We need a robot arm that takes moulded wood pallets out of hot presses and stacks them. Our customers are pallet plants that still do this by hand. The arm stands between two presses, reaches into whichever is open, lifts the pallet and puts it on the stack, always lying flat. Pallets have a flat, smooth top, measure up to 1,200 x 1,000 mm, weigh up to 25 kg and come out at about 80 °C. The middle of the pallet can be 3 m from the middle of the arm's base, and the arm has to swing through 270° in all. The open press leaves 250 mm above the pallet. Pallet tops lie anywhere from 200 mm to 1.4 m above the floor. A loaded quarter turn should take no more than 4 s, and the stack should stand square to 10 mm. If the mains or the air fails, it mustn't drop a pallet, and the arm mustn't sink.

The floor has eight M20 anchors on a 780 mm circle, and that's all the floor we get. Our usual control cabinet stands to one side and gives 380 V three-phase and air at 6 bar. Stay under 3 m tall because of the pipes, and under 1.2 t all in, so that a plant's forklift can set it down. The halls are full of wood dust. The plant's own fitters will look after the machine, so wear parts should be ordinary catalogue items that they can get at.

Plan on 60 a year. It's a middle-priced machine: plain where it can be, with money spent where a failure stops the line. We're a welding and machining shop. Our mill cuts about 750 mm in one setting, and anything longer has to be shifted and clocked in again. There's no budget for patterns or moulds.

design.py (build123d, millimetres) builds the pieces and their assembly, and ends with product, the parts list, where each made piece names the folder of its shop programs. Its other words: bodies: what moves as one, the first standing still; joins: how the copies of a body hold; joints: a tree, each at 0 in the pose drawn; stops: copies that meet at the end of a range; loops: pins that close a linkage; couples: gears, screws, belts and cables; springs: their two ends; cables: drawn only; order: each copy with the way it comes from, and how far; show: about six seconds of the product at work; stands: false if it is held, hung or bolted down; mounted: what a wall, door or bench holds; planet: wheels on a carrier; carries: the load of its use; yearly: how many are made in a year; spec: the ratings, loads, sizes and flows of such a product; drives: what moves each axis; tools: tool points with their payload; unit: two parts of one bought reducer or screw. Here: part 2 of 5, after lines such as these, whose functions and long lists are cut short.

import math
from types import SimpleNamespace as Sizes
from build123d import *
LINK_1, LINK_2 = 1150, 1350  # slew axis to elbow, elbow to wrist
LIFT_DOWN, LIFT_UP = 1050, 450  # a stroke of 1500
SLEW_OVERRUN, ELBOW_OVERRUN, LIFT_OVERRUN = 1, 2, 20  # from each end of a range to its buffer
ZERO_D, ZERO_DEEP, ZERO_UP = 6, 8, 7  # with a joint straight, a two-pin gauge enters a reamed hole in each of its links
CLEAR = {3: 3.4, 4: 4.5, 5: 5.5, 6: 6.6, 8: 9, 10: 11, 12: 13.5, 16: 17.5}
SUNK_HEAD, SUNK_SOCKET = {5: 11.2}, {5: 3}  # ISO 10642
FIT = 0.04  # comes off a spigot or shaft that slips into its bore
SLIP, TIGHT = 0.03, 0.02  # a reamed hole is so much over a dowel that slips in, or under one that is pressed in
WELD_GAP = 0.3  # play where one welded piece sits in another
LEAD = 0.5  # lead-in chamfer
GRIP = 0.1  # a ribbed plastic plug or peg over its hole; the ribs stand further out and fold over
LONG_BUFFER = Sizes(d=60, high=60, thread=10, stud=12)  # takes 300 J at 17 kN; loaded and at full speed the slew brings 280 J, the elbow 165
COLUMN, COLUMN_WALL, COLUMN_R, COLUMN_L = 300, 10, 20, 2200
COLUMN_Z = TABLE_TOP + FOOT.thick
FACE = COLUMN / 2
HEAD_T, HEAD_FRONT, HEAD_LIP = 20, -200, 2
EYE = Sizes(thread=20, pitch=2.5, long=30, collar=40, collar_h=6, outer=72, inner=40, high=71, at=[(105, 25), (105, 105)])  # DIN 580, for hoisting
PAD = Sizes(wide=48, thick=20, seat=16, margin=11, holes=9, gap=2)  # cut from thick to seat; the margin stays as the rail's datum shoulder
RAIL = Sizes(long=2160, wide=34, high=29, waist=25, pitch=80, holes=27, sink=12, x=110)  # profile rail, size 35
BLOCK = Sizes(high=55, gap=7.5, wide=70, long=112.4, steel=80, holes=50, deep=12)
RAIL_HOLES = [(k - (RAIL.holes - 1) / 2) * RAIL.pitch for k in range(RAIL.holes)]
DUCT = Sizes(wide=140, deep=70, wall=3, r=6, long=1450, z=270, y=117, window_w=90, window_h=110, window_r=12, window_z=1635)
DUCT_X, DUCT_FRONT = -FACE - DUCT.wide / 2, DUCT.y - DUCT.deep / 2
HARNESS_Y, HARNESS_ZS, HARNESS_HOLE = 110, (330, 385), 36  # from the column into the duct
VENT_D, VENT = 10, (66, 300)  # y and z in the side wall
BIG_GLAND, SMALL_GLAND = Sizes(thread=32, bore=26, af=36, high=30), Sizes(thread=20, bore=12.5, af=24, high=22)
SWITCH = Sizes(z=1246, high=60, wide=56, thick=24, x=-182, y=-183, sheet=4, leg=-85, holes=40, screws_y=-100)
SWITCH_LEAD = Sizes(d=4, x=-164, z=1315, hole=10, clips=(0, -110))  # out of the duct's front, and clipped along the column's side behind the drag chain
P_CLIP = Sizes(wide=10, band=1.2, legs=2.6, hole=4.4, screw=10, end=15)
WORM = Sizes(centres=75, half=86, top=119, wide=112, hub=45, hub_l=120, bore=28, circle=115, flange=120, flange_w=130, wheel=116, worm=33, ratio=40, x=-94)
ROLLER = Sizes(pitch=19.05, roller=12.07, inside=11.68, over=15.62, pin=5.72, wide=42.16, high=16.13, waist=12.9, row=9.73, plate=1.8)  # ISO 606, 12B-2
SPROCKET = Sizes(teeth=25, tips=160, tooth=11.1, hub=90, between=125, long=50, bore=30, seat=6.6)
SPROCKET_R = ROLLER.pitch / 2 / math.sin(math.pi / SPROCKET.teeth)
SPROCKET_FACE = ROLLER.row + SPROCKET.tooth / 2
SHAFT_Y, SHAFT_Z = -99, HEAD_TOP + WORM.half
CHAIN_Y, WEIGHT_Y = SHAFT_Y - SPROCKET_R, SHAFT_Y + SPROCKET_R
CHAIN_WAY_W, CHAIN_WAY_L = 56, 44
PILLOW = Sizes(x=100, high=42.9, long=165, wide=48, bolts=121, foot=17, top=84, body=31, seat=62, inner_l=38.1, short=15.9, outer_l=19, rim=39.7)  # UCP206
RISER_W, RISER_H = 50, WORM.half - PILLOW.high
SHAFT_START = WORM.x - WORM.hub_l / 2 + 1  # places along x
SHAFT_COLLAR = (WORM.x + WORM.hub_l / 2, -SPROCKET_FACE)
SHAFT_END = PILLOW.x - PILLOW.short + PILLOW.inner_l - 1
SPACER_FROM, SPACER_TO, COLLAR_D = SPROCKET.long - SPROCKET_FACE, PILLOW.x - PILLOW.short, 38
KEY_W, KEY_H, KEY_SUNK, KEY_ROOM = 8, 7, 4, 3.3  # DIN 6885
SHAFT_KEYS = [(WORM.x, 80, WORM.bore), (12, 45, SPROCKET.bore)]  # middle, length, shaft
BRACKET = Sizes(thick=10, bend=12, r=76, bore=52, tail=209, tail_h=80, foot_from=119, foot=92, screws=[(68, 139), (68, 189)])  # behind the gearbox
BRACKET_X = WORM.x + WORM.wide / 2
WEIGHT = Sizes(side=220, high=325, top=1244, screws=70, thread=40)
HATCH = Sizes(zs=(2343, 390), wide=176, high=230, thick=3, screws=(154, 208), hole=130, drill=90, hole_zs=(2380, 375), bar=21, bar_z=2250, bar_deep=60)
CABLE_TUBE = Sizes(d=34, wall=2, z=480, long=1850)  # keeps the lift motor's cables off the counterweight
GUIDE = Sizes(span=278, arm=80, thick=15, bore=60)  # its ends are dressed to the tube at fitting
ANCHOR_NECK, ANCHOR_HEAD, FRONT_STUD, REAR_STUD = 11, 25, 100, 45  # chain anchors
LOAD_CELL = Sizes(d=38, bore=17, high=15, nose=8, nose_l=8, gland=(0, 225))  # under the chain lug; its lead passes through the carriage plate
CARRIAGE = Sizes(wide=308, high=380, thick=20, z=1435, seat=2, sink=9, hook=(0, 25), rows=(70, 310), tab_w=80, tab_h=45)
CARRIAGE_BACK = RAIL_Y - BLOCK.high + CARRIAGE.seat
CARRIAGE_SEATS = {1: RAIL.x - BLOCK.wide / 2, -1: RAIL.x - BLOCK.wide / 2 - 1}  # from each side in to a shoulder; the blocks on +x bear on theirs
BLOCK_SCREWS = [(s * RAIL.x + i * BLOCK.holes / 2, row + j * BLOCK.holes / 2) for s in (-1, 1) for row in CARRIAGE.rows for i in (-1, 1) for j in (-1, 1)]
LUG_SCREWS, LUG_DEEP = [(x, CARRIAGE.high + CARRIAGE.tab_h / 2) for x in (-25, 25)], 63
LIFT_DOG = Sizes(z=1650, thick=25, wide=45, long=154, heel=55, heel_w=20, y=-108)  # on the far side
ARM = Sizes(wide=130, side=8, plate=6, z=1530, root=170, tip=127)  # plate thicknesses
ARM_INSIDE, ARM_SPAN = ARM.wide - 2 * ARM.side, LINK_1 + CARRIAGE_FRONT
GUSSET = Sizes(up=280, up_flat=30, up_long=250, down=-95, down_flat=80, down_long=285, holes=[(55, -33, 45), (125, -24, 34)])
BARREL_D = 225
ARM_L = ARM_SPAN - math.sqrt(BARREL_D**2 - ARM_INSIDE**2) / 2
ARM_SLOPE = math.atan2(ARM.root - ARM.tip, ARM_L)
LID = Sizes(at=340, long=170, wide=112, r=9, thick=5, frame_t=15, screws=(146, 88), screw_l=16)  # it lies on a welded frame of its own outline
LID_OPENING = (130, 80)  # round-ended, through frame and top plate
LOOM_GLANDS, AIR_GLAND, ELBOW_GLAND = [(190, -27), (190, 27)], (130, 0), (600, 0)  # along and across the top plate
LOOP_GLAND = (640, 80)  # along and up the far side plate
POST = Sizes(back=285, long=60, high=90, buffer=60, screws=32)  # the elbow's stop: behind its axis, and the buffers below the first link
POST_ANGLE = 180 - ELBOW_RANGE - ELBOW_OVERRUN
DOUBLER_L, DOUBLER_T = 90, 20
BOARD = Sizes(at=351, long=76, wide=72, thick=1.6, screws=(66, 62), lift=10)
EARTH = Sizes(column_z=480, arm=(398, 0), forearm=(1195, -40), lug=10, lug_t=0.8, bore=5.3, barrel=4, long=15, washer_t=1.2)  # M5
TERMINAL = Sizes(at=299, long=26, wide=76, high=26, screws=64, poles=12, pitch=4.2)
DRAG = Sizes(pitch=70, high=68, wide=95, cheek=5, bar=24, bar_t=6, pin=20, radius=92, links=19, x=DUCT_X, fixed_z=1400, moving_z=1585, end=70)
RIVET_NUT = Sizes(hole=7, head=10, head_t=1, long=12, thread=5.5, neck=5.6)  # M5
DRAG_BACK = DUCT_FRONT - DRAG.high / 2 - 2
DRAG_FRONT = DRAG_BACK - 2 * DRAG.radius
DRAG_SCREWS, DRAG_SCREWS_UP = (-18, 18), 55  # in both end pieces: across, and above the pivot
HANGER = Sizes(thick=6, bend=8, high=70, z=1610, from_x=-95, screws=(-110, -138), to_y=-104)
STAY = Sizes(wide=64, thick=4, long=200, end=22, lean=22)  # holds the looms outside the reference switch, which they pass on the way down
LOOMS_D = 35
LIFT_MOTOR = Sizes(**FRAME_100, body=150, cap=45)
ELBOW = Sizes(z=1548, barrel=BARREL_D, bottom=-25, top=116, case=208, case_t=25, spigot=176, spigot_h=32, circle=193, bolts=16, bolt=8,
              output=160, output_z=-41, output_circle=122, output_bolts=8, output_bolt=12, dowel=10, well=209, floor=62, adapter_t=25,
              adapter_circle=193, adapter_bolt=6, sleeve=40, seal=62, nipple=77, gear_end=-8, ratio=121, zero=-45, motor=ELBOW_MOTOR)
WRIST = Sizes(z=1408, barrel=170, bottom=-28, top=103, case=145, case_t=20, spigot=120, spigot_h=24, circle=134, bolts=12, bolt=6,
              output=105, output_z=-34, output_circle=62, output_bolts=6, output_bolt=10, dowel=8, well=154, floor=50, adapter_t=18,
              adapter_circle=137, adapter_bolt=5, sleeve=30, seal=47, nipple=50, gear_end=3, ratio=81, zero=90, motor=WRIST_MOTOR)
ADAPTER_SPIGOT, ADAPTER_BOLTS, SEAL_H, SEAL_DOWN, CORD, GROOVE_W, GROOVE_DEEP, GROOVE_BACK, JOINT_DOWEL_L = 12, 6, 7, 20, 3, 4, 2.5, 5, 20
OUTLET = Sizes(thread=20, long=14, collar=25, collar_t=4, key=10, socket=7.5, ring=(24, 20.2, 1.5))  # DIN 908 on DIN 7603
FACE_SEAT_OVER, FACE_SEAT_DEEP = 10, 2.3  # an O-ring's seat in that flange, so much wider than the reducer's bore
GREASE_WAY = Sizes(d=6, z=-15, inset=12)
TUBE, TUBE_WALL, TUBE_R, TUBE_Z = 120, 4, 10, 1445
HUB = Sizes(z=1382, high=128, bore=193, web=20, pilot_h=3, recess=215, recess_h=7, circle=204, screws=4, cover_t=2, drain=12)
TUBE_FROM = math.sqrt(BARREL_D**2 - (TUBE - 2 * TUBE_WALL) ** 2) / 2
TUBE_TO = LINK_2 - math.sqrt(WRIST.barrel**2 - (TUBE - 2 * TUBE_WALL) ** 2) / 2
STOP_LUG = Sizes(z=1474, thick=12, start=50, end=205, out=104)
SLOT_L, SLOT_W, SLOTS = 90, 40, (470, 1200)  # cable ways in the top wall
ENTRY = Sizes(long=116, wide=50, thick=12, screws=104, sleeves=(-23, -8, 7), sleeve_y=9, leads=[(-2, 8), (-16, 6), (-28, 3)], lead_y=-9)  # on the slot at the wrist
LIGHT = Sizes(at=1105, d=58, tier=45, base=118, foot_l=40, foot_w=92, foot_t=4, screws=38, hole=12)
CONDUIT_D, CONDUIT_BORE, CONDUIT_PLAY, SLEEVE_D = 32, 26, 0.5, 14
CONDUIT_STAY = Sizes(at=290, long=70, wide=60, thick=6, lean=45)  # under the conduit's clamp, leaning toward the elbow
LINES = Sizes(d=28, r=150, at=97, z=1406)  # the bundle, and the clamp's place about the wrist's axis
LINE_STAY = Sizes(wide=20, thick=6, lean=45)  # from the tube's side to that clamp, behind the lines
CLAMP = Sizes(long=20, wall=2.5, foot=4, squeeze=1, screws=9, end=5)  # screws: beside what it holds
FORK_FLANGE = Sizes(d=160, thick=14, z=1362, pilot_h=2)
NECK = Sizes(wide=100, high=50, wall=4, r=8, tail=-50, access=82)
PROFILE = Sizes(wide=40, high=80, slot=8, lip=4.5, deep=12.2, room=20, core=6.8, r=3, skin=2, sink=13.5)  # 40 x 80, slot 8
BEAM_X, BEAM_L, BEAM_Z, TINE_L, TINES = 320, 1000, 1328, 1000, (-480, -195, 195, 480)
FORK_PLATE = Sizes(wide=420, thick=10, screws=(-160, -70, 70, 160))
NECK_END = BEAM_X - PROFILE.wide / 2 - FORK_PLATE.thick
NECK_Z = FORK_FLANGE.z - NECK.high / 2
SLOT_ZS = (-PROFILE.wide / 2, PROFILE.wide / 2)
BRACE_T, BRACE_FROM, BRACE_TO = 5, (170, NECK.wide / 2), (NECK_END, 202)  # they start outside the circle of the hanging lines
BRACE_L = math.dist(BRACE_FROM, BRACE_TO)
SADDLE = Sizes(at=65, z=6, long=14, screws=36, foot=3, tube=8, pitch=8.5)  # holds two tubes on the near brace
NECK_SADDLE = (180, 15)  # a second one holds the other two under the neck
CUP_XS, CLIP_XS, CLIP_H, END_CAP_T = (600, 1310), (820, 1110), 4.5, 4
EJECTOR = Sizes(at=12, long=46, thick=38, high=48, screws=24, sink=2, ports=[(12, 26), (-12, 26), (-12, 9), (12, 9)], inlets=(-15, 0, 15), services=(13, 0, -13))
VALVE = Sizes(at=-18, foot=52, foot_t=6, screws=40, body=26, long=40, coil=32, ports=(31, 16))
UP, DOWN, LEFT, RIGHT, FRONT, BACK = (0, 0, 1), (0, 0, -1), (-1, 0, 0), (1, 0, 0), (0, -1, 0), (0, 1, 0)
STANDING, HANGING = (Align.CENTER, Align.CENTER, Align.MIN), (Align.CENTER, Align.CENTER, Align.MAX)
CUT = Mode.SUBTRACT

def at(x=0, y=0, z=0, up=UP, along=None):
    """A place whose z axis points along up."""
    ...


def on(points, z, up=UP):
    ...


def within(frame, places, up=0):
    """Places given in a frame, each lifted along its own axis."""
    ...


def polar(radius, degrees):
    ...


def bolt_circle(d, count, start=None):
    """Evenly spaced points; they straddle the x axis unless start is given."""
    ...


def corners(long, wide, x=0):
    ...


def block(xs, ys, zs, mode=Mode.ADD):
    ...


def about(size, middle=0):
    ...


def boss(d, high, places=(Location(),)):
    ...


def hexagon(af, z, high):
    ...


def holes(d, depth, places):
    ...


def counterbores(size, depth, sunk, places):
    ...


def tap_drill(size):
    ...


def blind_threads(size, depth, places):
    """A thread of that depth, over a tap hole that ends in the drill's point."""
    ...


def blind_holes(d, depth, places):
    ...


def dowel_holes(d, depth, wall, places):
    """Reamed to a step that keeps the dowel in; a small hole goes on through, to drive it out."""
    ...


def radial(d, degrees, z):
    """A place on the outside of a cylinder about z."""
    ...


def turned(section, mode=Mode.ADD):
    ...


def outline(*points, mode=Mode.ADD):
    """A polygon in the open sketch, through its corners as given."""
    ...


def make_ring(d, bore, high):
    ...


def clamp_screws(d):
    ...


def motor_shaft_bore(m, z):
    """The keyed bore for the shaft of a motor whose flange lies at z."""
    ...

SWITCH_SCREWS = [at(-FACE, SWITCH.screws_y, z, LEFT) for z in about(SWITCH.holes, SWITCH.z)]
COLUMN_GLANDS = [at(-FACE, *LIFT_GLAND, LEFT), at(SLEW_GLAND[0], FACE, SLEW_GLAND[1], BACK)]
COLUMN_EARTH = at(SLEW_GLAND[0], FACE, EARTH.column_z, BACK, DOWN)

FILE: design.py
HARNESS_HOLES = [at(-FACE, HARNESS_Y, z, LEFT) for z in HARNESS_ZS]
HATCHES = [at(FACE, WEIGHT_Y, z, RIGHT) for z in HATCH.zs]
HATCH_SCREWS = [hatch * place for hatch in HATCHES for place in on(corners(*HATCH.screws), 0)]
# The tube is too long for the mill, so each square hand hole is four overlapping cuts of a core drill
HAND_HOLES = [at(FACE, WEIGHT_Y, z, RIGHT) * place for z in HATCH.hole_zs for place in on(corners(HATCH.hole - HATCH.drill, HATCH.hole - HATCH.drill), 0)]
LEAD_CLIPS = [at(-FACE, y, SWITCH_LEAD.z, LEFT, UP) for y in SWITCH_LEAD.clips]
CLIP_SCREWS = [clip * Pos(P_CLIP.screw, 0, 0) for clip in LEAD_CLIPS]
COLUMN_HOLES = [(HARNESS_HOLE, HARNESS_HOLES), (VENT_D, [at(-FACE, *VENT, LEFT)]), (HATCH.drill, HAND_HOLES), (HATCH.bar, [at(FACE, WEIGHT_Y, HATCH.bar_z, RIGHT)])]
COLUMN_THREADS = [(BIG_GLAND.thread, COLUMN_GLANDS), (6, SWITCH_SCREWS), (5, [*HATCH_SCREWS, COLUMN_EARTH]), (4, CLIP_SCREWS)]


def make_column_tube():
    with BuildPart() as tube:
        with BuildSketch():
            RectangleRounded(COLUMN, COLUMN, COLUMN_R)
            RectangleRounded(COLUMN - 2 * COLUMN_WALL, COLUMN - 2 * COLUMN_WALL, COLUMN_R - COLUMN_WALL, mode=CUT)
        extrude(amount=COLUMN_L)
        for d, places in COLUMN_HOLES + COLUMN_THREADS:
            holes(d, COLUMN_WALL, [Pos(0, 0, -COLUMN_Z) * place for place in places])
    return tube.part


def make_hatch():
    with BuildPart() as hatch:
        with BuildSketch():
            RectangleRounded(HATCH.wide, HATCH.high, 11)
        extrude(amount=HATCH.thick)
        holes(CLEAR[5], HATCH.thick, on(corners(*HATCH.screws), HATCH.thick))
    return hatch.part


def make_cable_tube():
    return make_ring(CABLE_TUBE.d, CABLE_TUBE.d - 2 * CABLE_TUBE.wall, CABLE_TUBE.long)


def make_tube_bush():
    d, bore = CABLE_TUBE.d - 1, CABLE_TUBE.d - 2 * CABLE_TUBE.wall + GRIP
    with BuildPart() as bush:
        turned([(bore - 3, -8), (bore, -8, LEAD), (bore, 0), (d, 0), (d, 2, LEAD), (bore - 3, 2, 1.5)])
    return bush.part


PAD_RAIL_Y = PAD.margin + RAIL.wide / 2 - PAD.wide / 2  # the rail's line on its pad
PAD_PITCH = PAD.holes * RAIL.pitch  # each rail's pad is welded on in three lengths, which the mill takes one at a time
PAD_L = PAD_PITCH - PAD.gap
PAD_SCREWS = [(x, PAD_RAIL_Y) for x in RAIL_HOLES if abs(x) < PAD_L / 2]
PAD_SHOULDER = PAD.margin - PAD.wide / 2


def make_rail_pad():
    with BuildPart() as pad:
        Box(PAD_L, PAD.wide, PAD.thick, align=STANDING)
        block(about(PAD_L), (PAD_SHOULDER, PAD.wide / 2), (PAD.seat, PAD.thick), CUT)
        holes(8, PAD.seat, on(PAD_SCREWS, PAD.seat))
    return pad.part


PILLOW_SCREWS = [(PILLOW.x, y) for y in about(PILLOW.bolts, SHAFT_Y)]
BRACKET_SCREWS = [(BRACKET_X + x, SHAFT_Y + y) for x, y in BRACKET.screws]


def make_head_plate():
    back = FACE + HEAD_LIP
    with BuildPart() as head:
        with BuildSketch():
            with Locations((0, (HEAD_FRONT + back) / 2)):
                RectangleRounded(2 * back, back - HEAD_FRONT, 10)
            with Locations((0, WEIGHT_Y)):
                RectangleRounded(CHAIN_WAY_W, CHAIN_WAY_L, 10, mode=CUT)
            with Locations((0, HEAD_FRONT)):
                RectangleRounded(CHAIN_WAY_W, 2 * CHAIN_WAY_L, 10, mode=CUT)
        extrude(amount=HEAD_T)
        holes(12, HEAD_T, on(PILLOW_SCREWS, HEAD_T))
        holes(10, HEAD_T, on(BRACKET_SCREWS, HEAD_T))
        holes(EYE.thread, HEAD_T, on(EYE.at, HEAD_T))
    return head.part


def rail_face(play):
    w, n, h = RAIL.wide / 2 + play, RAIL.waist / 2 + play, RAIL.high
    side = [(w - 1, -play), (w, 1 - play), (w, h * 0.45), (n, h * 0.58), (n, h * 0.68), (w, h * 0.8), (w, h * 0.95 + play), (w - h * 0.05, h + play)]
    with BuildSketch(Plane.YZ) as section:
        outline(*side, *[(-y, z) for y, z in reversed(side)])
    return section.sketch


def make_rail():
    with BuildPart() as rail:
        extrude(rail_face(0), amount=RAIL.long / 2, both=True)
        counterbores(8, RAIL.high, RAIL.sink, [at(x, 0, RAIL.high) for x in RAIL_HOLES])
    return rail.part


def make_guide_block():
    with BuildPart() as runner:
        block(about(BLOCK.steel), about(BLOCK.wide), (BLOCK.gap, BLOCK.high))
        block(about(BLOCK.long), about(BLOCK.wide - 2), (BLOCK.gap, BLOCK.high - 2.5))  # end caps with their seals
        extrude(rail_face(0.15), amount=BLOCK.long / 2, both=True, mode=CUT)
        holes(8, BLOCK.deep, on(corners(BLOCK.holes, BLOCK.holes), BLOCK.high))
    return runner.part


IN_DUCT = Pos(DUCT_X, DUCT.y, DUCT.z)
DUCT_HOLES = [at(DUCT.wide / 2, HARNESS_Y - DUCT.y, z - DUCT.z, RIGHT) for z in HARNESS_ZS]
DUCT_SCREWS = [at(DRAG.x + x, DUCT_FRONT, DRAG.fixed_z + DRAG_SCREWS_UP, FRONT) for x in DRAG_SCREWS]
LEAD_HOLE = at(SWITCH_LEAD.x, DUCT_FRONT, SWITCH_LEAD.z, FRONT)


def make_duct():
    with BuildPart() as duct:
        with BuildSketch():
            RectangleRounded(DUCT.wide, DUCT.deep, DUCT.r)
            RectangleRounded(DUCT.wide - 2 * DUCT.wall, DUCT.deep - 2 * DUCT.wall, DUCT.r - DUCT.wall, mode=CUT)
        extrude(amount=DUCT.long)
        with BuildSketch(Plane.XZ.offset(DUCT.deep / 2)):  # the looms leave for the drag chain
            with Locations((DRAG.x - DUCT_X, DUCT.window_z - DUCT.z)):
                RectangleRounded(DUCT.window_w, DUCT.window_h, DUCT.window_r)
        extrude(amount=-DUCT.wall, mode=CUT)
        holes(HARNESS_HOLE, DUCT.wall, DUCT_HOLES)
        holes(RIVET_NUT.hole, DUCT.wall, [IN_DUCT.inverse() * place for place in DUCT_SCREWS])
        holes(SWITCH_LEAD.hole, DUCT.wall, [IN_DUCT.inverse() * LEAD_HOLE])
    return duct.part


def make_duct_plug():
    d = DUCT
    with BuildPart() as plug:
        with BuildSketch():
            RectangleRounded(d.wide, d.deep, d.r)
        extrude(amount=5)
        with BuildSketch():
            RectangleRounded(d.wide - 2 * d.wall + GRIP, d.deep - 2 * d.wall + GRIP, d.r)
            RectangleRounded(d.wide - 4 * d.wall, d.deep - 4 * d.wall, d.r - d.wall, mode=CUT)
        extrude(amount=-18)
    return plug.part


def angle_face(thick, bend, leg_x, leg_y):
    """The edge of a sheet bent square: its outer corner at the origin, its legs along +x and +y."""
    with BuildSketch() as edge:
        outline((0, 0), (leg_x, 0), (leg_x, thick), (thick, thick), (thick, leg_y), (0, leg_y))
        fillet(edge.vertices().sort_by_distance((thick, thick, 0))[0], bend)
        fillet(edge.vertices().sort_by_distance((0, 0, 0))[0], bend + thick)
    return edge.sketch


SWITCH_LEGS = (SWITCH.leg - SWITCH.y, -FACE - SWITCH.x + SWITCH.wide / 2)
SWITCH_BRACKET_HOLES = [at(SWITCH.screws_y - SWITCH.y, 0, z, FRONT) for z in about(SWITCH.holes)]
SWITCH_FIXINGS = [at(0, -FACE - SWITCH.x, z, LEFT) for z in about(SWITCH.holes)]


def make_switch_bracket():
    with BuildPart() as bracket:
        extrude(angle_face(SWITCH.sheet, SWITCH.sheet, *SWITCH_LEGS), amount=SWITCH.high / 2, both=True)
        holes(CLEAR[6], SWITCH.sheet, SWITCH_BRACKET_HOLES)
        holes(4, SWITCH.sheet, SWITCH_FIXINGS)
    return bracket.part


def make_reference_switch():
    with BuildPart() as switch:
        with BuildSketch():
            RectangleRounded(SWITCH.wide, SWITCH.high, 6)
        extrude(amount=SWITCH.thick)
        holes(22, 1.5, [at(z=SWITCH.thick)])  # the sensing face
        fixings = [at(0, y, SWITCH.thick) for y in about(SWITCH.holes)]
        holes(CLEAR[4], SWITCH.thick, fixings)
        holes(8, 8, fixings)
    return switch.part


# ================================================================ lift drive: the output axis is x, the worm lies above it along y
WORM_INPUT = at(0, WORM.flange, WORM.centres, BACK, DOWN)


def make_worm_housing():
    w, m, side = WORM, LIFT_MOTOR, WORM.wide / 2
    with BuildPart() as housing:
        block(about(w.wide), about(2 * w.half), (-w.half, w.top))
        fillet(housing.edges().filter_by(Axis.X), 8)
        for face in (at(side, up=RIGHT), at(-side, up=LEFT, along=FRONT)):
            with BuildSketch(Plane(face)):  # a sunk panel round the bearing cover
                with Locations((0, (w.top - w.half) / 2)):
                    RectangleRounded(2 * w.half - 20, w.half + w.top - 20, 8)
                Circle(70, mode=CUT)
                with Locations(*[(x, w.top - 20) for x in (-38, 0, 38)]):  # short ribs stiffen its rim
                    Rectangle(5, 24, mode=CUT)
                with Locations(*[(x, z) for x in about(2 * w.half - 36) for z in (55, 85)]):
                    Rectangle(20, 5, mode=CUT)
            extrude(amount=-18, mode=CUT)
            holes(8, 14, [face * place for place in on(bolt_circle(w.circle, 8, 0), 0)])
            holes(68, 3, [face])  # the shaft seal
        with Locations(*[(x, -w.half, -28) for x in (-27, -9, 9, 27)]):  # cooling ribs
            Box(13, 16, 90, mode=CUT)
        block(about(76), about(16, -w.half), (26, 34), CUT)
        end = at(0, -w.half, w.centres, FRONT)
        holes(56, 3, [end])  # the worm's end cap
        holes(16, 5, [end])
        holes(11.5, 12, [at(x, -w.half, z, FRONT) for x in about(90) for z in (-60, 93)] + on(corners(90, 120), w.top))  # spare feet
        boss(90, w.flange - w.half, [at(0, w.half, w.centres, BACK)])
        with BuildSketch(Plane(WORM_INPUT)):
            RectangleRounded(w.flange_w, w.flange_w, 12)
        extrude(amount=-16)
        holes(m.pilot, 6, [WORM_INPUT])
        holes(9, 16, within(WORM_INPUT, on(corners(108, 108), 0)))  # for a larger motor
        holes(m.screw, 16, [WORM_INPUT * place for place in on(bolt_circle(m.circle, 4), 0)])
        holes(w.worm - 1, 10, [WORM_INPUT])
        holes(w.worm + 0.1, 180.2, [WORM_INPUT * Pos(0, 0, -9.9)])
        holes(w.hub + 0.1, w.wide, [at(side, up=RIGHT)])
        holes(w.wheel + 2, 30.2, [at(15.1, up=RIGHT)])
    return housing.part


def keyed_bore(d, long):
    """A through bore along z, its keyway toward +y."""
    Cylinder(d / 2, 2 * long, mode=CUT)
    block(about(KEY_W + FIT), (0, d / 2 + KEY_ROOM), about(2 * long), CUT)


def make_worm_wheel():
    with BuildPart() as wheel:
        Cylinder(WORM.hub / 2, WORM.hub_l)
        Cylinder(WORM.wheel / 2, 30)
        keyed_bore(WORM.bore, WORM.hub_l)
    return wheel.part


def make_worm():
    with BuildPart() as worm:
        boss(WORM.worm, 180, [at(z=-190)])
        motor_shaft_bore(LIFT_MOTOR, 0)
    return worm.part


BRACKET_KNEE = BRACKET.thick + BRACKET.bend
BRACKET_HOLES = [at(0, y, WORM.half + z, LEFT) for y, z in bolt_circle(WORM.circle, 4)]


def bracket_upright():
    b, knee = BRACKET, BRACKET_KNEE
    with BuildSketch() as upright:
        with Locations((0, WORM.half)):
            Circle(b.r)
            Rectangle(2 * b.r, b.r, align=(Align.CENTER, Align.MAX), mode=CUT)
        outline((-b.r, WORM.half), (-b.r, knee + 8), (b.foot_from, knee + 8), (b.foot_from, knee), (b.tail, knee), (b.tail, knee + 20), (b.foot_from, b.tail_h), (b.r, WORM.half))
        with Locations((0, WORM.half)):
            Circle(b.bore / 2, mode=CUT)
    return upright.sketch


def make_gearbox_bracket():
    """The gearbox's face is x = 0, its axis stands over the origin."""
    b = BRACKET
    with BuildPart() as bracket:
        extrude(Plane.YZ * bracket_upright(), amount=b.thick, dir=RIGHT)
        extrude(Plane.XZ.offset(-b.tail) * angle_face(b.thick, b.bend, b.foot, BRACKET_KNEE + 1), amount=b.tail - b.foot_from, dir=FRONT)
        holes(CLEAR[8], b.thick, BRACKET_HOLES)
        holes(CLEAR[10], b.thick, on(b.screws, b.thick))
    return bracket.part


def shaft_section():
    thin, thick = WORM.bore - 0.02, SPROCKET.bore - 0.02
    return [(0, SHAFT_START), (thin, SHAFT_START, 1), (thin, SHAFT_COLLAR[0]), (COLLAR_D, SHAFT_COLLAR[0], LEAD), (COLLAR_D, SHAFT_COLLAR[1], LEAD),
            (thick, SHAFT_COLLAR[1]), (thick, SHAFT_END, 1), (0, SHAFT_END)]


SHAFT_THREADS = (10, 23, [at(z=SHAFT_END), at(z=SHAFT_START, up=DOWN)])


def make_lift_shaft():
    with BuildPart() as shaft:
        turned(shaft_section())
        for middle, long, d in SHAFT_KEYS:
            with BuildSketch(Plane(at(0, d / 2 - KEY_SUNK, middle, BACK, UP))):
                SlotOverall(long, KEY_W)
            extrude(amount=KEY_SUNK, mode=CUT)
        blind_threads(*SHAFT_THREADS)
    return shaft.part


def spacer_section():
    long, bore = SPACER_TO - SPACER_FROM, SPROCKET.bore + 0.2
    return [(bore, 0, LEAD), (COLLAR_D, 0, LEAD), (COLLAR_D, long, LEAD), (bore, long, LEAD)]


def make_shaft_spacer():
    with BuildPart() as spacer:
        turned(spacer_section())
    return spacer.part


def make_sprocket():
    s, flare = SPROCKET, math.tan(math.radians(20))
    with BuildPart() as sprocket:
        with BuildSketch(*[Plane.XY.offset(row - s.tooth / 2) for row in (-ROLLER.row, ROLLER.row)]):
            Circle(s.tips / 2)
            with PolarLocations(SPROCKET_R, s.teeth, start_angle=180):
                Circle(s.seat, mode=CUT)
                x, y = polar(s.seat, 110)
                Polygon((x, -y), (x + 10, -y - 10 * flare), (x + 10, y + 10 * flare), (x, y), align=None, mode=CUT)
        extrude(amount=s.tooth)
        Cylinder(s.between / 2, 2 * ROLLER.row)
        boss(s.hub, s.long, [at(z=-SPROCKET_FACE)])
        keyed_bore(s.bore, s.long)
    return sprocket.part


def make_pillow_housing():
    p, hub = PILLOW, PILLOW.top - PILLOW.high
    with BuildPart() as housing:
        with BuildSketch():
            RectangleRounded(p.long, p.wide, 0.3 * p.wide)
        extrude(amount=p.foot)
        fillet(housing.edges().group_by(Axis.Z)[-1], 2)
        with BuildSketch(Plane.XZ):
            with Locations((0, p.high)):
                Circle(hub)
            outline((-1.12 * hub, p.foot / 2), (1.12 * hub, p.foot / 2), (hub, p.high), (-hub, p.high))
        extrude(amount=p.body / 2, both=True)
        nipple = Pos(0, 0, p.high) * Rot(0, 40, 0)
        boss(7, hub + 3, [nipple])
        boss(4.4, hub + 7, [nipple])
        for way in (FRONT, BACK):  # the outer ring, a little sunk, is one with the housing
            holes(p.seat, (p.body - p.outer_l) / 2, [at(z=p.high, up=way) * Pos(0, 0, p.body / 2)])
        holes(p.rim + 0.1, p.body, [at(0, p.body / 2, p.high, BACK)])
        with BuildSketch():
            with Locations(*[(x, 0) for x in about(p.bolts)]):
                SlotOverall(21, 17)
        extrude(amount=p.foot, mode=CUT)
    return housing.part


def make_bearing_riser():
    with BuildPart() as riser:
        Box(PILLOW.long, RISER_W, RISER_H, align=STANDING)
        holes(CLEAR[12], RISER_H, [at(x, 0, RISER_H) for x in about(PILLOW.bolts)])
    return riser.part


# ================================================================ lift chain and counterweight: a link's first pin is its x axis, the second hangs one pitch below
def chain_plates(spans):
    with BuildSketch() as plate:
        with Locations((0, -ROLLER.pitch / 2)):
            SlotCenterToCenter(ROLLER.pitch, ROLLER.high, rotation=90)
            with Locations(*[(x, 0) for x in about(ROLLER.waist + ROLLER.pitch)]):
                Circle(ROLLER.pitch / 2, mode=CUT)
    for start, end in spans:
        extrude(Plane.YZ.offset(start) * plate.sketch, amount=end - start, dir=RIGHT)


def pin_places(x):
    return [at(x, 0, z, RIGHT) for z in (0, -ROLLER.pitch)]


def make_outer_link():
    edge, middle = ROLLER.row + ROLLER.over / 2 + 0.05, ROLLER.row - ROLLER.over / 2 - 0.05
    with BuildPart() as link:
        chain_plates([(-edge - ROLLER.plate, -edge), (-middle, middle), (edge, edge + ROLLER.plate)])
        boss(ROLLER.pin, ROLLER.wide, pin_places(-ROLLER.wide / 2))
    return link.part


def make_inner_link():
    """One for each of the two rows."""
    with BuildPart() as link:
        for row in (-ROLLER.row, ROLLER.row):
            (a, d), (b, c) = about(ROLLER.over, row), about(ROLLER.inside, row)
            chain_plates([(a, b), (c, d)])
            boss(ROLLER.roller, ROLLER.inside, pin_places(b))
        holes(ROLLER.pin + 0.08, ROLLER.wide, pin_places(ROLLER.wide / 2))
    return link.part


def make_chain_anchor(stud):
    with BuildPart() as anchor:
        for row in (-ROLLER.row, ROLLER.row):
            boss(16, ROLLER.over, [at(row - ROLLER.over / 2, up=RIGHT)])
            block(about(ROLLER.over, row), about(16), (-ANCHOR_NECK, 0))
        block(about(2 * ROLLER.row + ROLLER.over), about(20), (-ANCHOR_HEAD, -ANCHOR_NECK))
        turned([(0, -ANCHOR_HEAD - stud), (16, -ANCHOR_HEAD - stud, 1), (16, -ANCHOR_HEAD), (0, -ANCHOR_HEAD)])
        holes(ROLLER.pin + 0.6, ROLLER.wide, [at(ROLLER.wide / 2, up=RIGHT)])
    return anchor.part


def make_load_cell():
    c = LOAD_CELL
    with BuildPart() as cell:
        boss(c.d, c.high)
        boss(c.nose, c.d / 2 + c.nose_l, [at(z=c.high / 2, up=RIGHT)])
        holes(c.bore, c.high, [at(z=c.high)])
    return cell.part


WEIGHT_BAR = at(WEIGHT.side / 2, 0, HATCH.bar_z - LIFT_DOWN - LIFT_OVERRUN - WEIGHT.top, RIGHT)
GUIDE_SCREWS = [at(x, 0, z, way) for z, way in ((0, UP), (-WEIGHT.high, DOWN)) for x in about(2 * WEIGHT.screws)]


def make_counterweight():
    with BuildPart() as weight:
        Box(WEIGHT.side, WEIGHT.side, WEIGHT.high, align=HANGING)
        blind_threads(16, WEIGHT.thread, [at()])
        blind_threads(10, WEIGHT.thread / 2, GUIDE_SCREWS)
        holes(HATCH.bar, HATCH.bar_deep, [WEIGHT_BAR])
    return weight.part


def make_weight_guide():
    """A cross that slides on the column's walls and leaves the corners to the cables."""
    with BuildPart() as guide:
        with BuildSketch() as cross:
            Rectangle(GUIDE.span, GUIDE.arm)
            with Locations((0, -WEIGHT_Y)):
                Rectangle(GUIDE.arm, GUIDE.span)
            fillet(cross.vertices(), 10)
            Circle(GUIDE.bore / 2, mode=CUT)
        extrude(amount=GUIDE.thick)
        holes(CLEAR[10], GUIDE.thick, [at(x, 0, GUIDE.thick) for x in about(2 * WEIGHT.screws)])
    return guide.part


# ================================================================ drag chain: the first pivot is a link's x axis, the second hangs one pitch below
def drag_cheeks(pivot, end, outer, other=None):
    """A pair of cheeks, round about the pivot and cut square at end; the outer ones carry pins, the inner ones holes."""
    d = DRAG
    with BuildSketch() as cheek:
        with Locations((0, pivot)):
            Circle(d.high / 2)
        with Locations((0, (pivot + end) / 2)):
            Rectangle(d.high, abs(end - pivot))
        if other is not None:
            with Locations((0, other)):
                Circle(d.high / 2 + 0.6, mode=CUT)
    face = d.wide / 2 if outer else d.wide / 2 - d.cheek
    for way in (LEFT, RIGHT):
        extrude(Plane.YZ.offset(way[0] * (face - d.cheek)) * cheek.sketch, amount=d.cheek, dir=way)
        place = at(way[0] * face, 0, pivot, way)
        if outer:
            boss(d.pin, d.cheek, [place * Pos(0, 0, -2 * d.cheek)])
            holes(d.pin - 8, d.cheek - 1, [place])
        else:
            holes(d.pin + 0.3, d.cheek, [place])


def drag_bars(zs):
    for y in about(DRAG.high - DRAG.bar_t):
        block(about(DRAG.wide - 4 * DRAG.cheek), about(DRAG.bar_t, y), zs)


def make_drag_link():
    with BuildPart() as link:
        drag_cheeks(0, -DRAG.pitch / 2 - 8, False, -DRAG.pitch)
        drag_cheeks(-DRAG.pitch, -DRAG.pitch / 2 + 8, True, 0)
        drag_bars(about(DRAG.bar, -DRAG.pitch / 2))
    return link.part


def make_drag_fixed_end():
    with BuildPart() as end:
        drag_cheeks(0, DRAG.end, True)
        block(about(DRAG.wide), (DRAG.high / 2 - DRAG.bar_t, DUCT_FRONT - DRAG_BACK - RIVET_NUT.head_t), (DRAG.high / 2 + 6, DRAG.end))
        holes(CLEAR[5], 10, [at(x, DUCT_FRONT - DRAG_BACK, DRAG_SCREWS_UP, BACK) for x in DRAG_SCREWS])
    return end.part


def make_drag_moving_end():
    with BuildPart() as end:
        drag_cheeks(0, DRAG.end, False)
        drag_bars((DRAG.high / 2 + 6, DRAG.end))
        for x in about(DRAG.wide - DRAG.cheek):
            block(about(DRAG.cheek, x), about(DRAG.high), (DRAG.high / 2 + 6, DRAG.end))
        holes(6, 2 * DRAG.cheek, [at(-DRAG.wide / 2, y, DRAG_SCREWS_UP, LEFT) for y in DRAG_SCREWS])
    return end.part


HANGER_AT = Vector(DRAG.x - DRAG.wide / 2 - HANGER.thick, CARRIAGE_BACK - CARRIAGE.seat, HANGER.z)
HANGER_LEGS = (HANGER.from_x - HANGER_AT.X, HANGER.to_y - HANGER_AT.Y)
HANGER_SCREWS = [(x, DRAG.moving_z + DRAG_SCREWS_UP - CARRIAGE.z) for x in HANGER.screws]  # on the carriage plate
HANGER_UP = DRAG.moving_z + DRAG_SCREWS_UP - HANGER.z
HANGER_THREADS = [at(x - HANGER_AT.X, 0, HANGER_UP, FRONT) for x in HANGER.screws]
HANGER_HOLES = [at(0, DRAG_FRONT + y - HANGER_AT.Y, HANGER_UP, LEFT) for y in DRAG_SCREWS]


def make_chain_hanger():
    with BuildPart() as hanger:
        extrude(angle_face(HANGER.thick, HANGER.bend, *HANGER_LEGS), amount=HANGER.high, dir=UP)
        holes(6, HANGER.thick, HANGER_THREADS)
        holes(CLEAR[6], HANGER.thick, HANGER_HOLES)
    return hanger.part


STAY_HOLES = [polar(y, 90 + STAY.lean) for y in DRAG_SCREWS]
STAY_CLAMP = at(STAY.long, up=DOWN)


def make_loom_stay():
    """It leans forward from the moving end's two screws; x runs up it, and its clamp sits on the underside."""
    s = STAY
    with BuildPart() as stay:
        with BuildSketch():
            with Locations((s.long / 2, 0)):
                RectangleRounded(s.long + 2 * s.end, s.wide, 10)
        extrude(amount=s.thick)
        holes(CLEAR[6], s.thick, on(STAY_HOLES, s.thick))
        holes(4, s.thick, within(STAY_CLAMP, on(clamp_screws(LOOMS_D), 0)))
    return stay.part

# ================================================================ carriage and first link
def make_carriage_plate():
    c = CARRIAGE
    with BuildPart() as plate:
        with BuildSketch() as face:
            Rectangle(c.wide, c.high, align=(Align.CENTER, Align.MIN))
            Rectangle(c.tab_w, c.high + c.tab_h, align=(Align.CENTER, Align.MIN))
            fillet(face.vertices(), 10)
        extrude(amount=c.thick)
        for side, shoulder in CARRIAGE_SEATS.items():
            block((side * shoulder, side * c.wide / 2), (0, c.high), (0, c.seat), CUT)
        counterbores(8, c.thick, c.sink, on(BLOCK_SCREWS, c.thick))
        holes(CLEAR[12], c.thick, on(LUG_SCREWS, c.thick))
        counterbores(6, c.thick, c.sink, on(HANGER_SCREWS, c.thick))
        holes(SMALL_GLAND.thread, c.thick, on([LOAD_CELL.gland], c.thick))
        holes(CLEAR[6], c.thick, on([c.hook], c.thick))  # it hangs by this for painting
    return plate.part


LUG_EYE = [at(0, CHAIN_Y - CARRIAGE_BACK, CARRIAGE.tab_h / 2)]
LUG_THREADS = (12, 24, [at(x, up=FRONT) for x, _ in LUG_SCREWS])


def make_chain_lug():
    with BuildPart() as lug:
        block(about(CARRIAGE.tab_w), (0, LUG_DEEP), about(CARRIAGE.tab_h))
        holes(CLEAR[16], CARRIAGE.tab_h, LUG_EYE)
        blind_threads(*LUG_THREADS)
    return lug.part


def make_lift_dog():
    d = LIFT_DOG
    with BuildPart() as dog:
        with BuildSketch():
            outline((0, 0), (-d.heel, 0), (-d.heel, -d.heel_w), (d.heel_w, -d.heel_w), (d.wide, CARRIAGE.thick), (d.wide, d.long), (0, d.long))
        extrude(amount=d.thick)
    return dog.part


ARM_LOWER_EDGE = [(0, GUSSET.down), (GUSSET.down_flat, GUSSET.down), (GUSSET.down_long, 0), (ARM_L, 0)]
ARM_UPPER_EDGE = [(ARM_L, ARM.tip), (GUSSET.up_long, ARM.root - GUSSET.up_long * math.tan(ARM_SLOPE)), (GUSSET.up_flat, GUSSET.up), (0, GUSSET.up)]


def make_arm_side(gland=False):
    with BuildPart() as side:
        with BuildSketch():
            outline(*ARM_LOWER_EDGE, *ARM_UPPER_EDGE)
            for x, y, d in GUSSET.holes:
                with Locations((x, y)):
                    Circle(d / 2, mode=CUT)
        extrude(amount=ARM.side)
        if gland:
            holes(BIG_GLAND.thread, ARM.side, on([LOOP_GLAND], ARM.side))
    return side.part


def make_arm_far_side():
    return make_arm_side(gland=True)


LID_SCREWS = corners(*LID.screws)
BOARD_SCREWS = corners(*BOARD.screws, BOARD.at)
TERMINAL_SCREWS = [(TERMINAL.at, y) for y in about(TERMINAL.screws)]
TOP_THREADS = [(BIG_GLAND.thread, [*LOOM_GLANDS, ELBOW_GLAND]), (SMALL_GLAND.thread, [AIR_GLAND])]


def make_arm_top():
    barrel = (ARM_SPAN - BARREL_D / 2) / math.cos(ARM_SLOPE) + BARREL_D / 2
    with BuildPart() as top:
        block((ARM.plate * math.tan(ARM_SLOPE), barrel), about(ARM_INSIDE), (-ARM.plate, 0))
        holes(BARREL_D, ARM.plate, [at(barrel)])
        with BuildSketch():
            with Locations((LID.at, 0)):
                SlotOverall(*LID_OPENING)
        extrude(amount=-ARM.plate, mode=CUT)
        for size, points in TOP_THREADS:
            holes(size, ARM.plate, on(points, 0))
    return top.part


POST_X = ARM_SPAN - POST.back
POST_SCREWS = [(x, 0) for x in about(POST.screws)]


def make_arm_bottom():
    with BuildPart() as bottom:
        block((0, ARM_SPAN), about(ARM_INSIDE), (0, ARM.plate))
        holes(BARREL_D, ARM.plate, [at(ARM_SPAN, 0, ARM.plate)])
        holes(CLEAR[16], ARM.plate, within(Pos(POST_X, 0, 0), on(POST_SCREWS, ARM.plate)))
        holes(3, ARM.plate, on(BOARD_SCREWS, ARM.plate))
        holes(4, ARM.plate, on(TERMINAL_SCREWS, ARM.plate))
        holes(5, ARM.plate, on([EARTH.arm], ARM.plate))
    return bottom.part


def make_post_doubler():
    with BuildPart() as doubler:
        Box(DOUBLER_L, ARM_INSIDE - WELD_GAP, DOUBLER_T, align=STANDING)
        holes(16, DOUBLER_T, on(POST_SCREWS, DOUBLER_T))
    return doubler.part


POST_HALF = (POST.back * math.sin(math.radians(POST_ANGLE)) - TUBE / 2 - LONG_BUFFER.high) / math.cos(math.radians(POST_ANGLE))
POST_SEATS = [at(0, side * POST_HALF, -POST.buffer, (*polar(1, side * (90 - POST_ANGLE)), 0), UP) for side in (-1, 1)]
POST_THREADS = (LONG_BUFFER.thread, LONG_BUFFER.stud + 3, POST_SEATS)


def make_stop_post():
    """A wedge that points at the elbow; folded back, the second link's side meets a buffer on one of its flanks squarely."""
    taper = POST.long / 2 * math.tan(math.radians(POST_ANGLE))
    with BuildPart() as post:
        with BuildSketch():
            outline((POST.long / 2, taper - POST_HALF), (POST.long / 2, POST_HALF - taper), (-POST.long / 2, POST_HALF + taper), (-POST.long / 2, -POST_HALF - taper))
        extrude(amount=-POST.high)
        holes(CLEAR[16], POST.high, on(POST_SCREWS, 0))
        blind_threads(*POST_THREADS)
    return post.part


def make_lid_frame():
    """Welded on round its outside and round the opening, it carries the link's twist past the hole in the top plate."""
    with BuildPart() as frame:
        with BuildSketch():
            RectangleRounded(LID.long, LID.wide, LID.r)
            SlotOverall(*LID_OPENING, mode=CUT)
        extrude(amount=LID.frame_t)
        holes(5, LID.frame_t, on(LID_SCREWS, LID.frame_t))
    return frame.part


def make_lid():
    with BuildPart() as lid:
        with BuildSketch():
            RectangleRounded(LID.long, LID.wide, LID.r)
        extrude(amount=LID.thick)
        with Locations(*on(LID_SCREWS, LID.thick)):
            CounterSinkHole(CLEAR[5] / 2, SUNK_HEAD[5] / 2, LID.thick, 90)
    return lid.part


def make_io_board():
    with BuildPart() as board:
        with BuildSketch():
            Rectangle(BOARD.long, BOARD.wide)
        extrude(amount=BOARD.thick)
        holes(3.2, BOARD.thick, on(corners(*BOARD.screws), BOARD.thick))
    return board.part


def make_standoff():
    with BuildPart() as standoff:
        hexagon(5.5, 0, BOARD.lift)
        boss(3, 6, [at(z=-6)])
        holes(3, 7, [at(z=BOARD.lift)])
    return standoff.part


def make_terminal_block():
    t = TERMINAL
    with BuildPart() as terminals:
        Box(t.long, t.wide, 4, align=STANDING)
        Box(t.long, t.screws - 12, t.high, align=STANDING)
        holes(CLEAR[4], 4, [at(0, y, 4) for y in about(t.screws)])
        holes(3, 5, [at(x, t.pitch * (k - (t.poles - 1) / 2), t.high) for x in about(14) for k in range(t.poles)])
    return terminals.part


# ================================================================ elbow and wrist: one layout in two sizes
def motor_z(j):
    return j.floor + j.adapter_t


def barrel_section(j):
    return [(j.case + 1, j.bottom, 1), (j.barrel, j.bottom, 1), (j.barrel, j.top, 1), (j.well, j.top, 1), (j.well, j.floor), (j.spigot, j.floor, 1.5), (j.spigot, 0, 1), (j.case + 1, 0)]


def barrel_threads(j):
    """For the reducer, from below, and for the adapter, in the well."""
    return [(j.bolt, 2.5 * j.bolt, on(bolt_circle(j.circle, j.bolts), 0, DOWN)), (j.adapter_bolt, 15, on(bolt_circle(j.adapter_circle, ADAPTER_BOLTS), j.floor))]


def barrel_zero(j):
    return ZERO_D, ZERO_DEEP, [radial(j.barrel, j.zero, ZERO_UP)]


def make_barrel(j):
    with BuildPart() as barrel:
        turned(barrel_section(j))
        for pattern in barrel_threads(j):
            blind_threads(*pattern)
        blind_holes(*barrel_zero(j))
    return barrel.part


def make_elbow_barrel():
    return make_barrel(ELBOW)


def make_wrist_barrel():
    return make_barrel(WRIST)


def main_bearing(j, play):
    return [(j.output + play, -12), (j.output + 8 + play, -8), (j.output + 8 + play, 12), (j.output + play, 16)]


def o_ring_groove(j, middle):
    low, high = about(GROOVE_W, middle)
    turned([(j.spigot - 2 * GROOVE_DEEP, low), (j.spigot, low), (j.spigot, high), (j.spigot - 2 * GROOVE_DEEP, high)], CUT)


def make_reducer_case(j):
    with BuildPart() as case:
        turned([(j.output + 0.1, j.spigot_h), (j.spigot - FIT, j.spigot_h, 1), (j.spigot - FIT, 0), (j.case, 0), (j.case, -j.case_t, LEAD), (j.output + 0.1, -j.case_t), *main_bearing(j, 0.1)])
        o_ring_groove(j, j.spigot_h - GROOVE_BACK)
        holes(CLEAR[j.bolt], j.case_t, on(bolt_circle(j.circle, j.bolts), 0))
    return case.part


def output_bolts(j):
    return bolt_circle(j.output_circle, j.output_bolts)


def output_dowel(j):
    return [(j.output_circle / 2, 0)]


def dowel_seat(j, web, z):
    return j.dowel + SLIP, JOINT_DOWEL_L / 2 + 0.3, web, on(output_dowel(j), z)


def make_reducer_output(j):
    with BuildPart() as output:
        turned([(j.sleeve, j.output_z), (j.output - FIT, j.output_z, LEAD), *main_bearing(j, -FIT), (j.output - FIT, j.spigot_h + 6), (j.sleeve, j.spigot_h + 6)])
        holes(j.output_bolt, 24, on(output_bolts(j), j.output_z, DOWN))
        holes(j.dowel, JOINT_DOWEL_L / 2, on(output_dowel(j), j.output_z, DOWN))
        holes(GREASE_WAY.d, j.spigot_h + 6 - GREASE_WAY.z, on(bolt_circle(j.output - 2 * GREASE_WAY.inset, 2, 0), j.spigot_h + 6))
        holes(GREASE_WAY.d, j.output, [radial(j.output, 0, GREASE_WAY.z)])
    return output.part


def make_input_gear(j):
    with BuildPart() as gear:
        turned([(CLEAR[6], j.gear_end), (j.sleeve - 0.4, j.gear_end, 1), (j.sleeve - 0.4, j.spigot_h + 8), (j.sleeve, j.spigot_h + 8), (j.sleeve, motor_z(j) - 8, 1.5), (CLEAR[6], motor_z(j) - 8)])
        motor_shaft_bore(j.motor, motor_z(j))
    return gear.part


def adapter_section(j):
    """The underside of its flange is z = 0."""
    top, recess = j.adapter_t, j.adapter_t - j.motor.pilot_h - 1
    return [(j.sleeve + 4, -ADAPTER_SPIGOT, LEAD), (j.spigot - 2 * FIT, -ADAPTER_SPIGOT, 1), (j.spigot - 2 * FIT, 0), (j.well - 1, 0, LEAD), (j.well - 1, top, LEAD), (j.motor.pilot, top, LEAD),
            (j.motor.pilot, recess), (j.seal, recess, 1), (j.seal, top - SEAL_DOWN), (j.sleeve + 4, top - SEAL_DOWN)]


def motor_threads(j):
    return j.motor.screw, 16, on(bolt_circle(j.motor.circle, 4), j.adapter_t)


def grease_inlet(j):
    return 6, 12, [at(0, j.nipple, j.adapter_t)]


def make_adapter(j):
    with BuildPart() as adapter:
        turned(adapter_section(j))
        o_ring_groove(j, -ADAPTER_SPIGOT / 2)
        holes(CLEAR[j.adapter_bolt], j.adapter_t, on(bolt_circle(j.adapter_circle, ADAPTER_BOLTS), j.adapter_t))
        blind_threads(*motor_threads(j))
        holes(*grease_inlet(j))
        holes(tap_drill(6), j.adapter_t + ADAPTER_SPIGOT, grease_inlet(j)[-1])
    return adapter.part


def make_elbow_adapter():
    return make_adapter(ELBOW)


def make_wrist_adapter():
    return make_adapter(WRIST)


def make_shaft_seal(j):
    with BuildPart() as seal:
        turned([(j.sleeve, 1), (j.sleeve + 4, 1), (j.sleeve + 4, SEAL_H - 2), (j.seal - 4, SEAL_H - 2), (j.seal - 4, 0), (j.seal, 0, LEAD), (j.seal, SEAL_H), (j.sleeve + 1, SEAL_H), (j.sleeve, 2.5)])
    return seal.part


def make_o_ring(bore):
    with BuildPart() as ring:
        Torus((bore + CORD) / 2, CORD / 2)
    return ring.part


def spigot_ring(j):
    return j.spigot - 2 * GROOVE_DEEP


def face_seat(j):
    return j.sleeve + FACE_SEAT_OVER


def face_ring(j):
    return face_seat(j) - 2 * CORD


def outlet_section(j, top):
    """From the face that a reducer's output lies on, through the O-ring's seat, to the plug's thread."""
    return [(face_seat(j), top), (face_seat(j), top - FACE_SEAT_DEEP), (OUTLET.thread, top - FACE_SEAT_DEEP)]


def make_outlet_plug():
    o = OUTLET
    with BuildPart() as plug:
        turned([(0, -o.long), (o.thread, -o.long, 1), (o.thread, 0), (o.collar, 0), (o.collar, o.collar_t, LEAD), (0, o.collar_t)])
        with BuildSketch(Plane.XY.offset(o.collar_t)):
            RegularPolygon(o.key / 2, 6, major_radius=False)
        extrude(amount=-o.socket, mode=CUT)
    return plug.part


def make_grease_nipple():
    with BuildPart() as nipple:
        turned([(0, -5.5), (6, -5.5, 0.5), (6, 3), (4.5, 4), (4.5, 6), (6.5, 7.5), (4, 10), (0, 10)])
        hexagon(7, 0, 3)
    return nipple.part


# ================================================================ second link
def hub_section():
    h, web_top = HUB, HUB.high - HUB.pilot_h
    return [(h.recess, 0, LEAD), (BARREL_D, 0, 1), (BARREL_D, h.high, 1), (ELBOW.output, h.high, LEAD), (ELBOW.output, web_top), *outlet_section(ELBOW, web_top), (OUTLET.thread, web_top - h.web),
            (h.bore, web_top - h.web), (h.bore, h.recess_h), (h.recess, h.recess_h)]


COVER_THREADS = (5, 11, on(bolt_circle(HUB.circle, HUB.screws), HUB.recess_h, DOWN))
HUB_ZERO = (ZERO_D, ZERO_DEEP, [radial(BARREL_D, ELBOW.zero + 180, HUB.high - 2 * ZERO_UP)])


def make_elbow_hub():
    with BuildPart() as hub:
        turned(hub_section())
        holes(CLEAR[ELBOW.output_bolt], HUB.web, on(output_bolts(ELBOW), HUB.high - HUB.pilot_h))
        dowel_holes(*dowel_seat(ELBOW, HUB.web, HUB.high - HUB.pilot_h))
        blind_threads(*COVER_THREADS)
        blind_holes(*HUB_ZERO)
    return hub.part


def make_hub_cover():
    with BuildPart() as cover:
        Cylinder(HUB.recess / 2 - 0.5, HUB.cover_t, align=STANDING)
        holes(CLEAR[5], HUB.cover_t, on(bolt_circle(HUB.circle, HUB.screws), HUB.cover_t))
        holes(HUB.drain, HUB.cover_t, [at(z=HUB.cover_t)])
    return cover.part


TUBE_SCREWS = [(LIGHT.at, y) for y in about(2 * LIGHT.screws)]
ENTRY_SCREWS = [(x, 0) for x in about(ENTRY.screws, SLOTS[1])]
TUBE_THREADS = [(4, TUBE_SCREWS + ENTRY_SCREWS), (5, [EARTH.forearm])]


def make_forearm_tube():
    with BuildPart() as tube:
        with BuildSketch(Plane.YZ.offset(TUBE_FROM)):
            RectangleRounded(TUBE, TUBE, TUBE_R)
            RectangleRounded(TUBE - 2 * TUBE_WALL, TUBE - 2 * TUBE_WALL, TUBE_R - TUBE_WALL, mode=CUT)
        extrude(amount=TUBE_TO - TUBE_FROM)
        holes(BARREL_D, TUBE, [at(0, 0, TUBE / 2)])  # coped to both barrels
        holes(WRIST.barrel, TUBE, [at(LINK_2, 0, TUBE / 2)])
        with BuildSketch(Plane.XY.offset(TUBE / 2)):
            with Locations(*[(x, 0) for x in SLOTS]):
                SlotOverall(SLOT_L, SLOT_W)
        extrude(amount=-TUBE_WALL, mode=CUT)
        holes(LIGHT.hole, TUBE_WALL, [at(LIGHT.at, 0, TUBE / 2)])
        for size, points in TUBE_THREADS:
            holes(size, TUBE_WALL, on(points, TUBE / 2))
    return tube.part


def make_stop_lug():
    """Ties the tube's side to the hub, which carries the buffer's blow."""
    with BuildPart() as lug:
        block((STOP_LUG.start, STOP_LUG.end), (TUBE / 2, STOP_LUG.out), (0, STOP_LUG.thick))
        holes(BARREL_D, STOP_LUG.thick, [at(z=STOP_LUG.thick)])
    return lug.part


LINE_STAY_END = LINES.d / 2 + CLAMP.screws + CLAMP.end
LINE_STAY_L = (polar(LINES.r, LINES.at)[1] - TUBE / 2 - polar(LINES.d / 2, LINE_STAY.lean)[0]) / math.sin(math.radians(LINE_STAY.lean))
LINE_STAY_MITRE = LINE_STAY.thick / math.tan(math.radians(LINE_STAY.lean))


def make_line_stay():
    """The clamp stands on its origin, and y runs to the mitred end on the tube."""
    s = LINE_STAY
    with BuildPart() as stay:
        with BuildSketch(Plane.YZ):
            outline((-LINE_STAY_END, 0), (LINE_STAY_L, 0), (LINE_STAY_L - LINE_STAY_MITRE, -s.thick), (-LINE_STAY_END, -s.thick))
        extrude(amount=s.wide / 2, both=True)
        holes(4, s.thick, on(clamp_screws(LINES.d), 0))
    return stay.part


CONDUIT_STAY_FOOT = CONDUIT_STAY.long - CLAMP.long / 2
CONDUIT_STAY_MITRE = CONDUIT_STAY.thick / math.tan(math.radians(CONDUIT_STAY.lean))


def make_conduit_stay():
    """The clamp stands on its origin, and x runs down to the mitred end on the tube."""
    s = CONDUIT_STAY
    with BuildPart() as stay:
        with BuildSketch(Plane.XZ):
            outline((-CLAMP.long / 2, 0), (CONDUIT_STAY_FOOT, 0), (CONDUIT_STAY_FOOT - CONDUIT_STAY_MITRE, -s.thick), (-CLAMP.long / 2, -s.thick))
        extrude(amount=s.wide / 2, both=True)
        holes(4, s.thick, on(clamp_screws(CONDUIT_D), 0))
    return stay.part


def make_grommet(long, wide, r, wall):
    def opening(more, mode):
        if 2 * r < wide:
            RectangleRounded(long + more, wide + more, r + more / 2, mode=mode)
        else:
            SlotOverall(long + more, wide + more, mode=mode)

    with BuildPart() as grommet:
        for z, high, lip in ((0, 2, 6), (-wall, wall, 0), (-wall - 2, 2, 2)):
            with BuildSketch(Plane.XY.offset(z)):
                opening(lip, Mode.ADD)
                opening(-4, CUT)
            extrude(amount=high)
    return grommet.part


def make_entry_plate():
    """A split frame whose rubber inserts grip each line."""
    n = ENTRY
    with BuildPart() as plate:
        with BuildSketch():
            RectangleRounded(n.long, n.wide, 8)
        extrude(amount=n.thick)
        holes(SLEEVE_D, n.thick, [at(x, n.sleeve_y, n.thick) for x in n.sleeves])
        for x, d in n.leads:
            holes(d, n.thick, [at(x, n.lead_y, n.thick)])
        holes(CLEAR[4], n.thick, [at(x, 0, n.thick) for x in about(n.screws)])
    return plate.part


def make_light_base():
    with BuildPart() as base:
        with BuildSketch():
            RectangleRounded(LIGHT.foot_l, LIGHT.foot_w, 12)
        extrude(amount=LIGHT.foot_t)
        turned([(0, 0), (28, 0), (28, 62), (44, 66), (44, 73), (LIGHT.d - 2, 73, 2), (LIGHT.d - 2, LIGHT.base), (0, LIGHT.base)])
        boss(38, 40, [at(0, -20, 42, BACK)])  # the knuckle that it folds on
        holes(12, 3, [at(0, 20, 42, BACK), at(0, -20, 42, FRONT)])
        holes(CLEAR[4], LIGHT.foot_t, [at(0, y, LIGHT.foot_t) for y in about(2 * LIGHT.screws)])
    return base.part


def make_light_tier():
    # The bayonets that lock the tiers to each other and to the base are not drawn
    with BuildPart() as tier:
        turned([(LIGHT.d - 6, 0), (LIGHT.d, 0, 1), (LIGHT.d, LIGHT.tier, 1), (0, LIGHT.tier), (0, LIGHT.tier - 3), (LIGHT.d - 6, LIGHT.tier - 3)])
    return tier.part


# ================================================================ suction fork
def fork_flange_section():
    f, web = FORK_FLANGE, FORK_FLANGE.thick - FORK_FLANGE.pilot_h
    return [(OUTLET.thread, 0), (f.d, 0, LEAD), (f.d, f.thick, 1), (WRIST.output, f.thick, LEAD), (WRIST.output, web), *outlet_section(WRIST, web)]


FLANGE_ZERO = (ZERO_D, ZERO_DEEP, [radial(FORK_FLANGE.d, WRIST.zero + 180, ZERO_UP)])


def make_fork_flange():
    web = FORK_FLANGE.thick - FORK_FLANGE.pilot_h
    with BuildPart() as flange:
        turned(fork_flange_section())
        holes(CLEAR[WRIST.output_bolt], FORK_FLANGE.thick, on(output_bolts(WRIST), FORK_FLANGE.thick))
        dowel_holes(*dowel_seat(WRIST, web, web))
        blind_holes(*FLANGE_ZERO)
    return flange.part


EJECTOR_SCREWS = [at(EJECTOR.at, NECK.wide / 2, z, BACK) for z in about(EJECTOR.screws)]
VALVE_SCREWS = [at(x, -NECK.wide / 2, 0, FRONT) for x in about(VALVE.screws, VALVE.at)]
UNDER_NECK = at(*NECK_SADDLE, -NECK.high / 2, DOWN)
NECK_SADDLE_SCREWS = [UNDER_NECK * Pos(0, y, 0) for y in about(SADDLE.screws)]


def make_fork_neck():
    with BuildPart() as neck:
        with BuildSketch(Plane.YZ.offset(NECK.tail)):
            RectangleRounded(NECK.wide, NECK.high, NECK.r)
            RectangleRounded(NECK.wide - 2 * NECK.wall, NECK.high - 2 * NECK.wall, NECK.r - NECK.wall, mode=CUT)
        extrude(amount=NECK_END - NECK.tail)
        holes(NECK.access, NECK.high, [at(z=NECK.high / 2)])  # the way to the flange's screws and the grease outlet
        holes(4, NECK.wall, EJECTOR_SCREWS + VALVE_SCREWS)
        holes(6, NECK.wall, NECK_SADDLE_SCREWS)
    return neck.part


def make_fork_plate():
    with BuildPart() as plate:
        with BuildSketch():
            RectangleRounded(FORK_PLATE.wide, PROFILE.high, 3)
        extrude(amount=FORK_PLATE.thick)
        holes(8, FORK_PLATE.thick, [at(x, y, FORK_PLATE.thick) for x in FORK_PLATE.screws for y in SLOT_ZS])
    return plate.part


SADDLE_SCREWS = [(SADDLE.at, y) for y in about(SADDLE.screws, SADDLE.z)]


def make_fork_brace():
    (low, high), (bottom, top) = about(NECK.high - 4, NECK_Z - BEAM_Z), about(PROFILE.high - 4)
    with BuildPart() as brace:
        with BuildSketch():
            outline((0, low), (BRACE_L, bottom), (BRACE_L, top), (0, high))
        extrude(amount=BRACE_T)
        holes(6, BRACE_T, on(SADDLE_SCREWS, BRACE_T))
    return brace.part


def make_tube_saddle():
    s = SADDLE
    with BuildPart() as saddle:
        with BuildSketch():
            SlotCenterToCenter(s.screws, s.long, rotation=90)
        extrude(amount=s.foot)
        Box(s.long, s.pitch + s.tube + 5, s.tube + s.foot, align=STANDING)
        holes(s.tube, s.long, [at(s.long / 2, y, s.tube / 2 + 1, RIGHT) for y in about(s.pitch)])
        holes(CLEAR[6], s.foot, [at(0, y, s.foot) for y in about(s.screws)])
    return saddle.part


def profile_face(heavy=False):
    """The slotted section: six T-slots, two screw cores and a hollow between them; the heavy one has thick walls and solid corners."""
    p, half = PROFILE, PROFILE.wide / 2
    side = [(0, p.slot / 2), (-p.lip, p.slot / 2), (-p.lip, p.slot / 2 + p.skin), (-p.skin, p.slot / 2 + p.skin), (-p.skin, p.room / 2), (-p.lip - 3.5, p.room / 2), (-p.deep, p.room / 2 - 4.2)]
    hollow = [(14, 4), (8, 4), (2, 9), (-2, 9), (-8, 4), (-14, 4)] if heavy else [(18.5, 8.5), (10.5, 8.5), (5, 14), (-5, 14), (-10.5, 8.5), (-18.5, 8.5)]
    with BuildSketch() as section:
        RectangleRounded(p.wide, p.high, p.r)
        with Locations(*[Pos(0, y) * Rot(0, 0, turn) * Pos(half, 0) for y in SLOT_ZS for turn in (0, 180, math.copysign(90, y))]):
            Polygon(*side, *[(x, -y) for x, y in reversed(side)], align=None, mode=CUT)
        outline(*hollow, *[(-x, -y) for x, y in hollow], mode=CUT)
        if not heavy:
            with Locations(*corners(p.wide - 10, p.high - 10)):
                RectangleRounded(7, 7, 1.5, mode=CUT)
        with Locations(*[(0, y) for y in SLOT_ZS]):
            Circle(p.core / 2, mode=CUT)
    return section.sketch


BEAM_SCREWS = ([at(x, PROFILE.wide / 2, z, BACK) for x in TINES for z in SLOT_ZS],  # into the tines
               [at(x, -PROFILE.wide / 2, z, FRONT) for x in FORK_PLATE.screws for z in SLOT_ZS])  # into the fork plate


def make_cross_beam():
    """The outer tines twist it, so it is of the heavy section."""
    with BuildPart() as beam:
        extrude(Plane.YZ * profile_face(heavy=True), amount=BEAM_L / 2, both=True)
        for places in BEAM_SCREWS:
            counterbores(8, PROFILE.wide, PROFILE.sink, places)
    return beam.part


TINE_THREADS = (8, 26, [at(0, 0, z, LEFT) for z in SLOT_ZS])


def make_tine():
    with BuildPart() as tine:
        extrude(Plane.YZ * profile_face(), amount=TINE_L, dir=RIGHT)
        holes(*TINE_THREADS)
    return tine.part


def make_end_cap():
    with BuildPart() as cap:
        with BuildSketch():
            RectangleRounded(PROFILE.wide, PROFILE.high, PROFILE.r)
        extrude(amount=END_CAP_T)
        chamfer(cap.edges().group_by(Axis.Z)[-1], 1)
        boss(PROFILE.core + GRIP, 8, [at(0, y, -8) for y in SLOT_ZS])
        holes(9, 1, [at(0, y, END_CAP_T) for y in SLOT_ZS])  # a dimple over each peg
    return cap.part


def make_slot_nut():
    side = [(4.35, -6.4), (6.75, -4), (6.75, 0), (3.9, 0), (3.9, 1.2)]
    with BuildPart() as nut:
        with BuildSketch(Plane.YZ.offset(-8)):
            outline(*side, *[(-y, z) for y, z in reversed(side)])
        extrude(amount=22)
        holes(6, 8, [at(z=1.2)])
    return nut.part
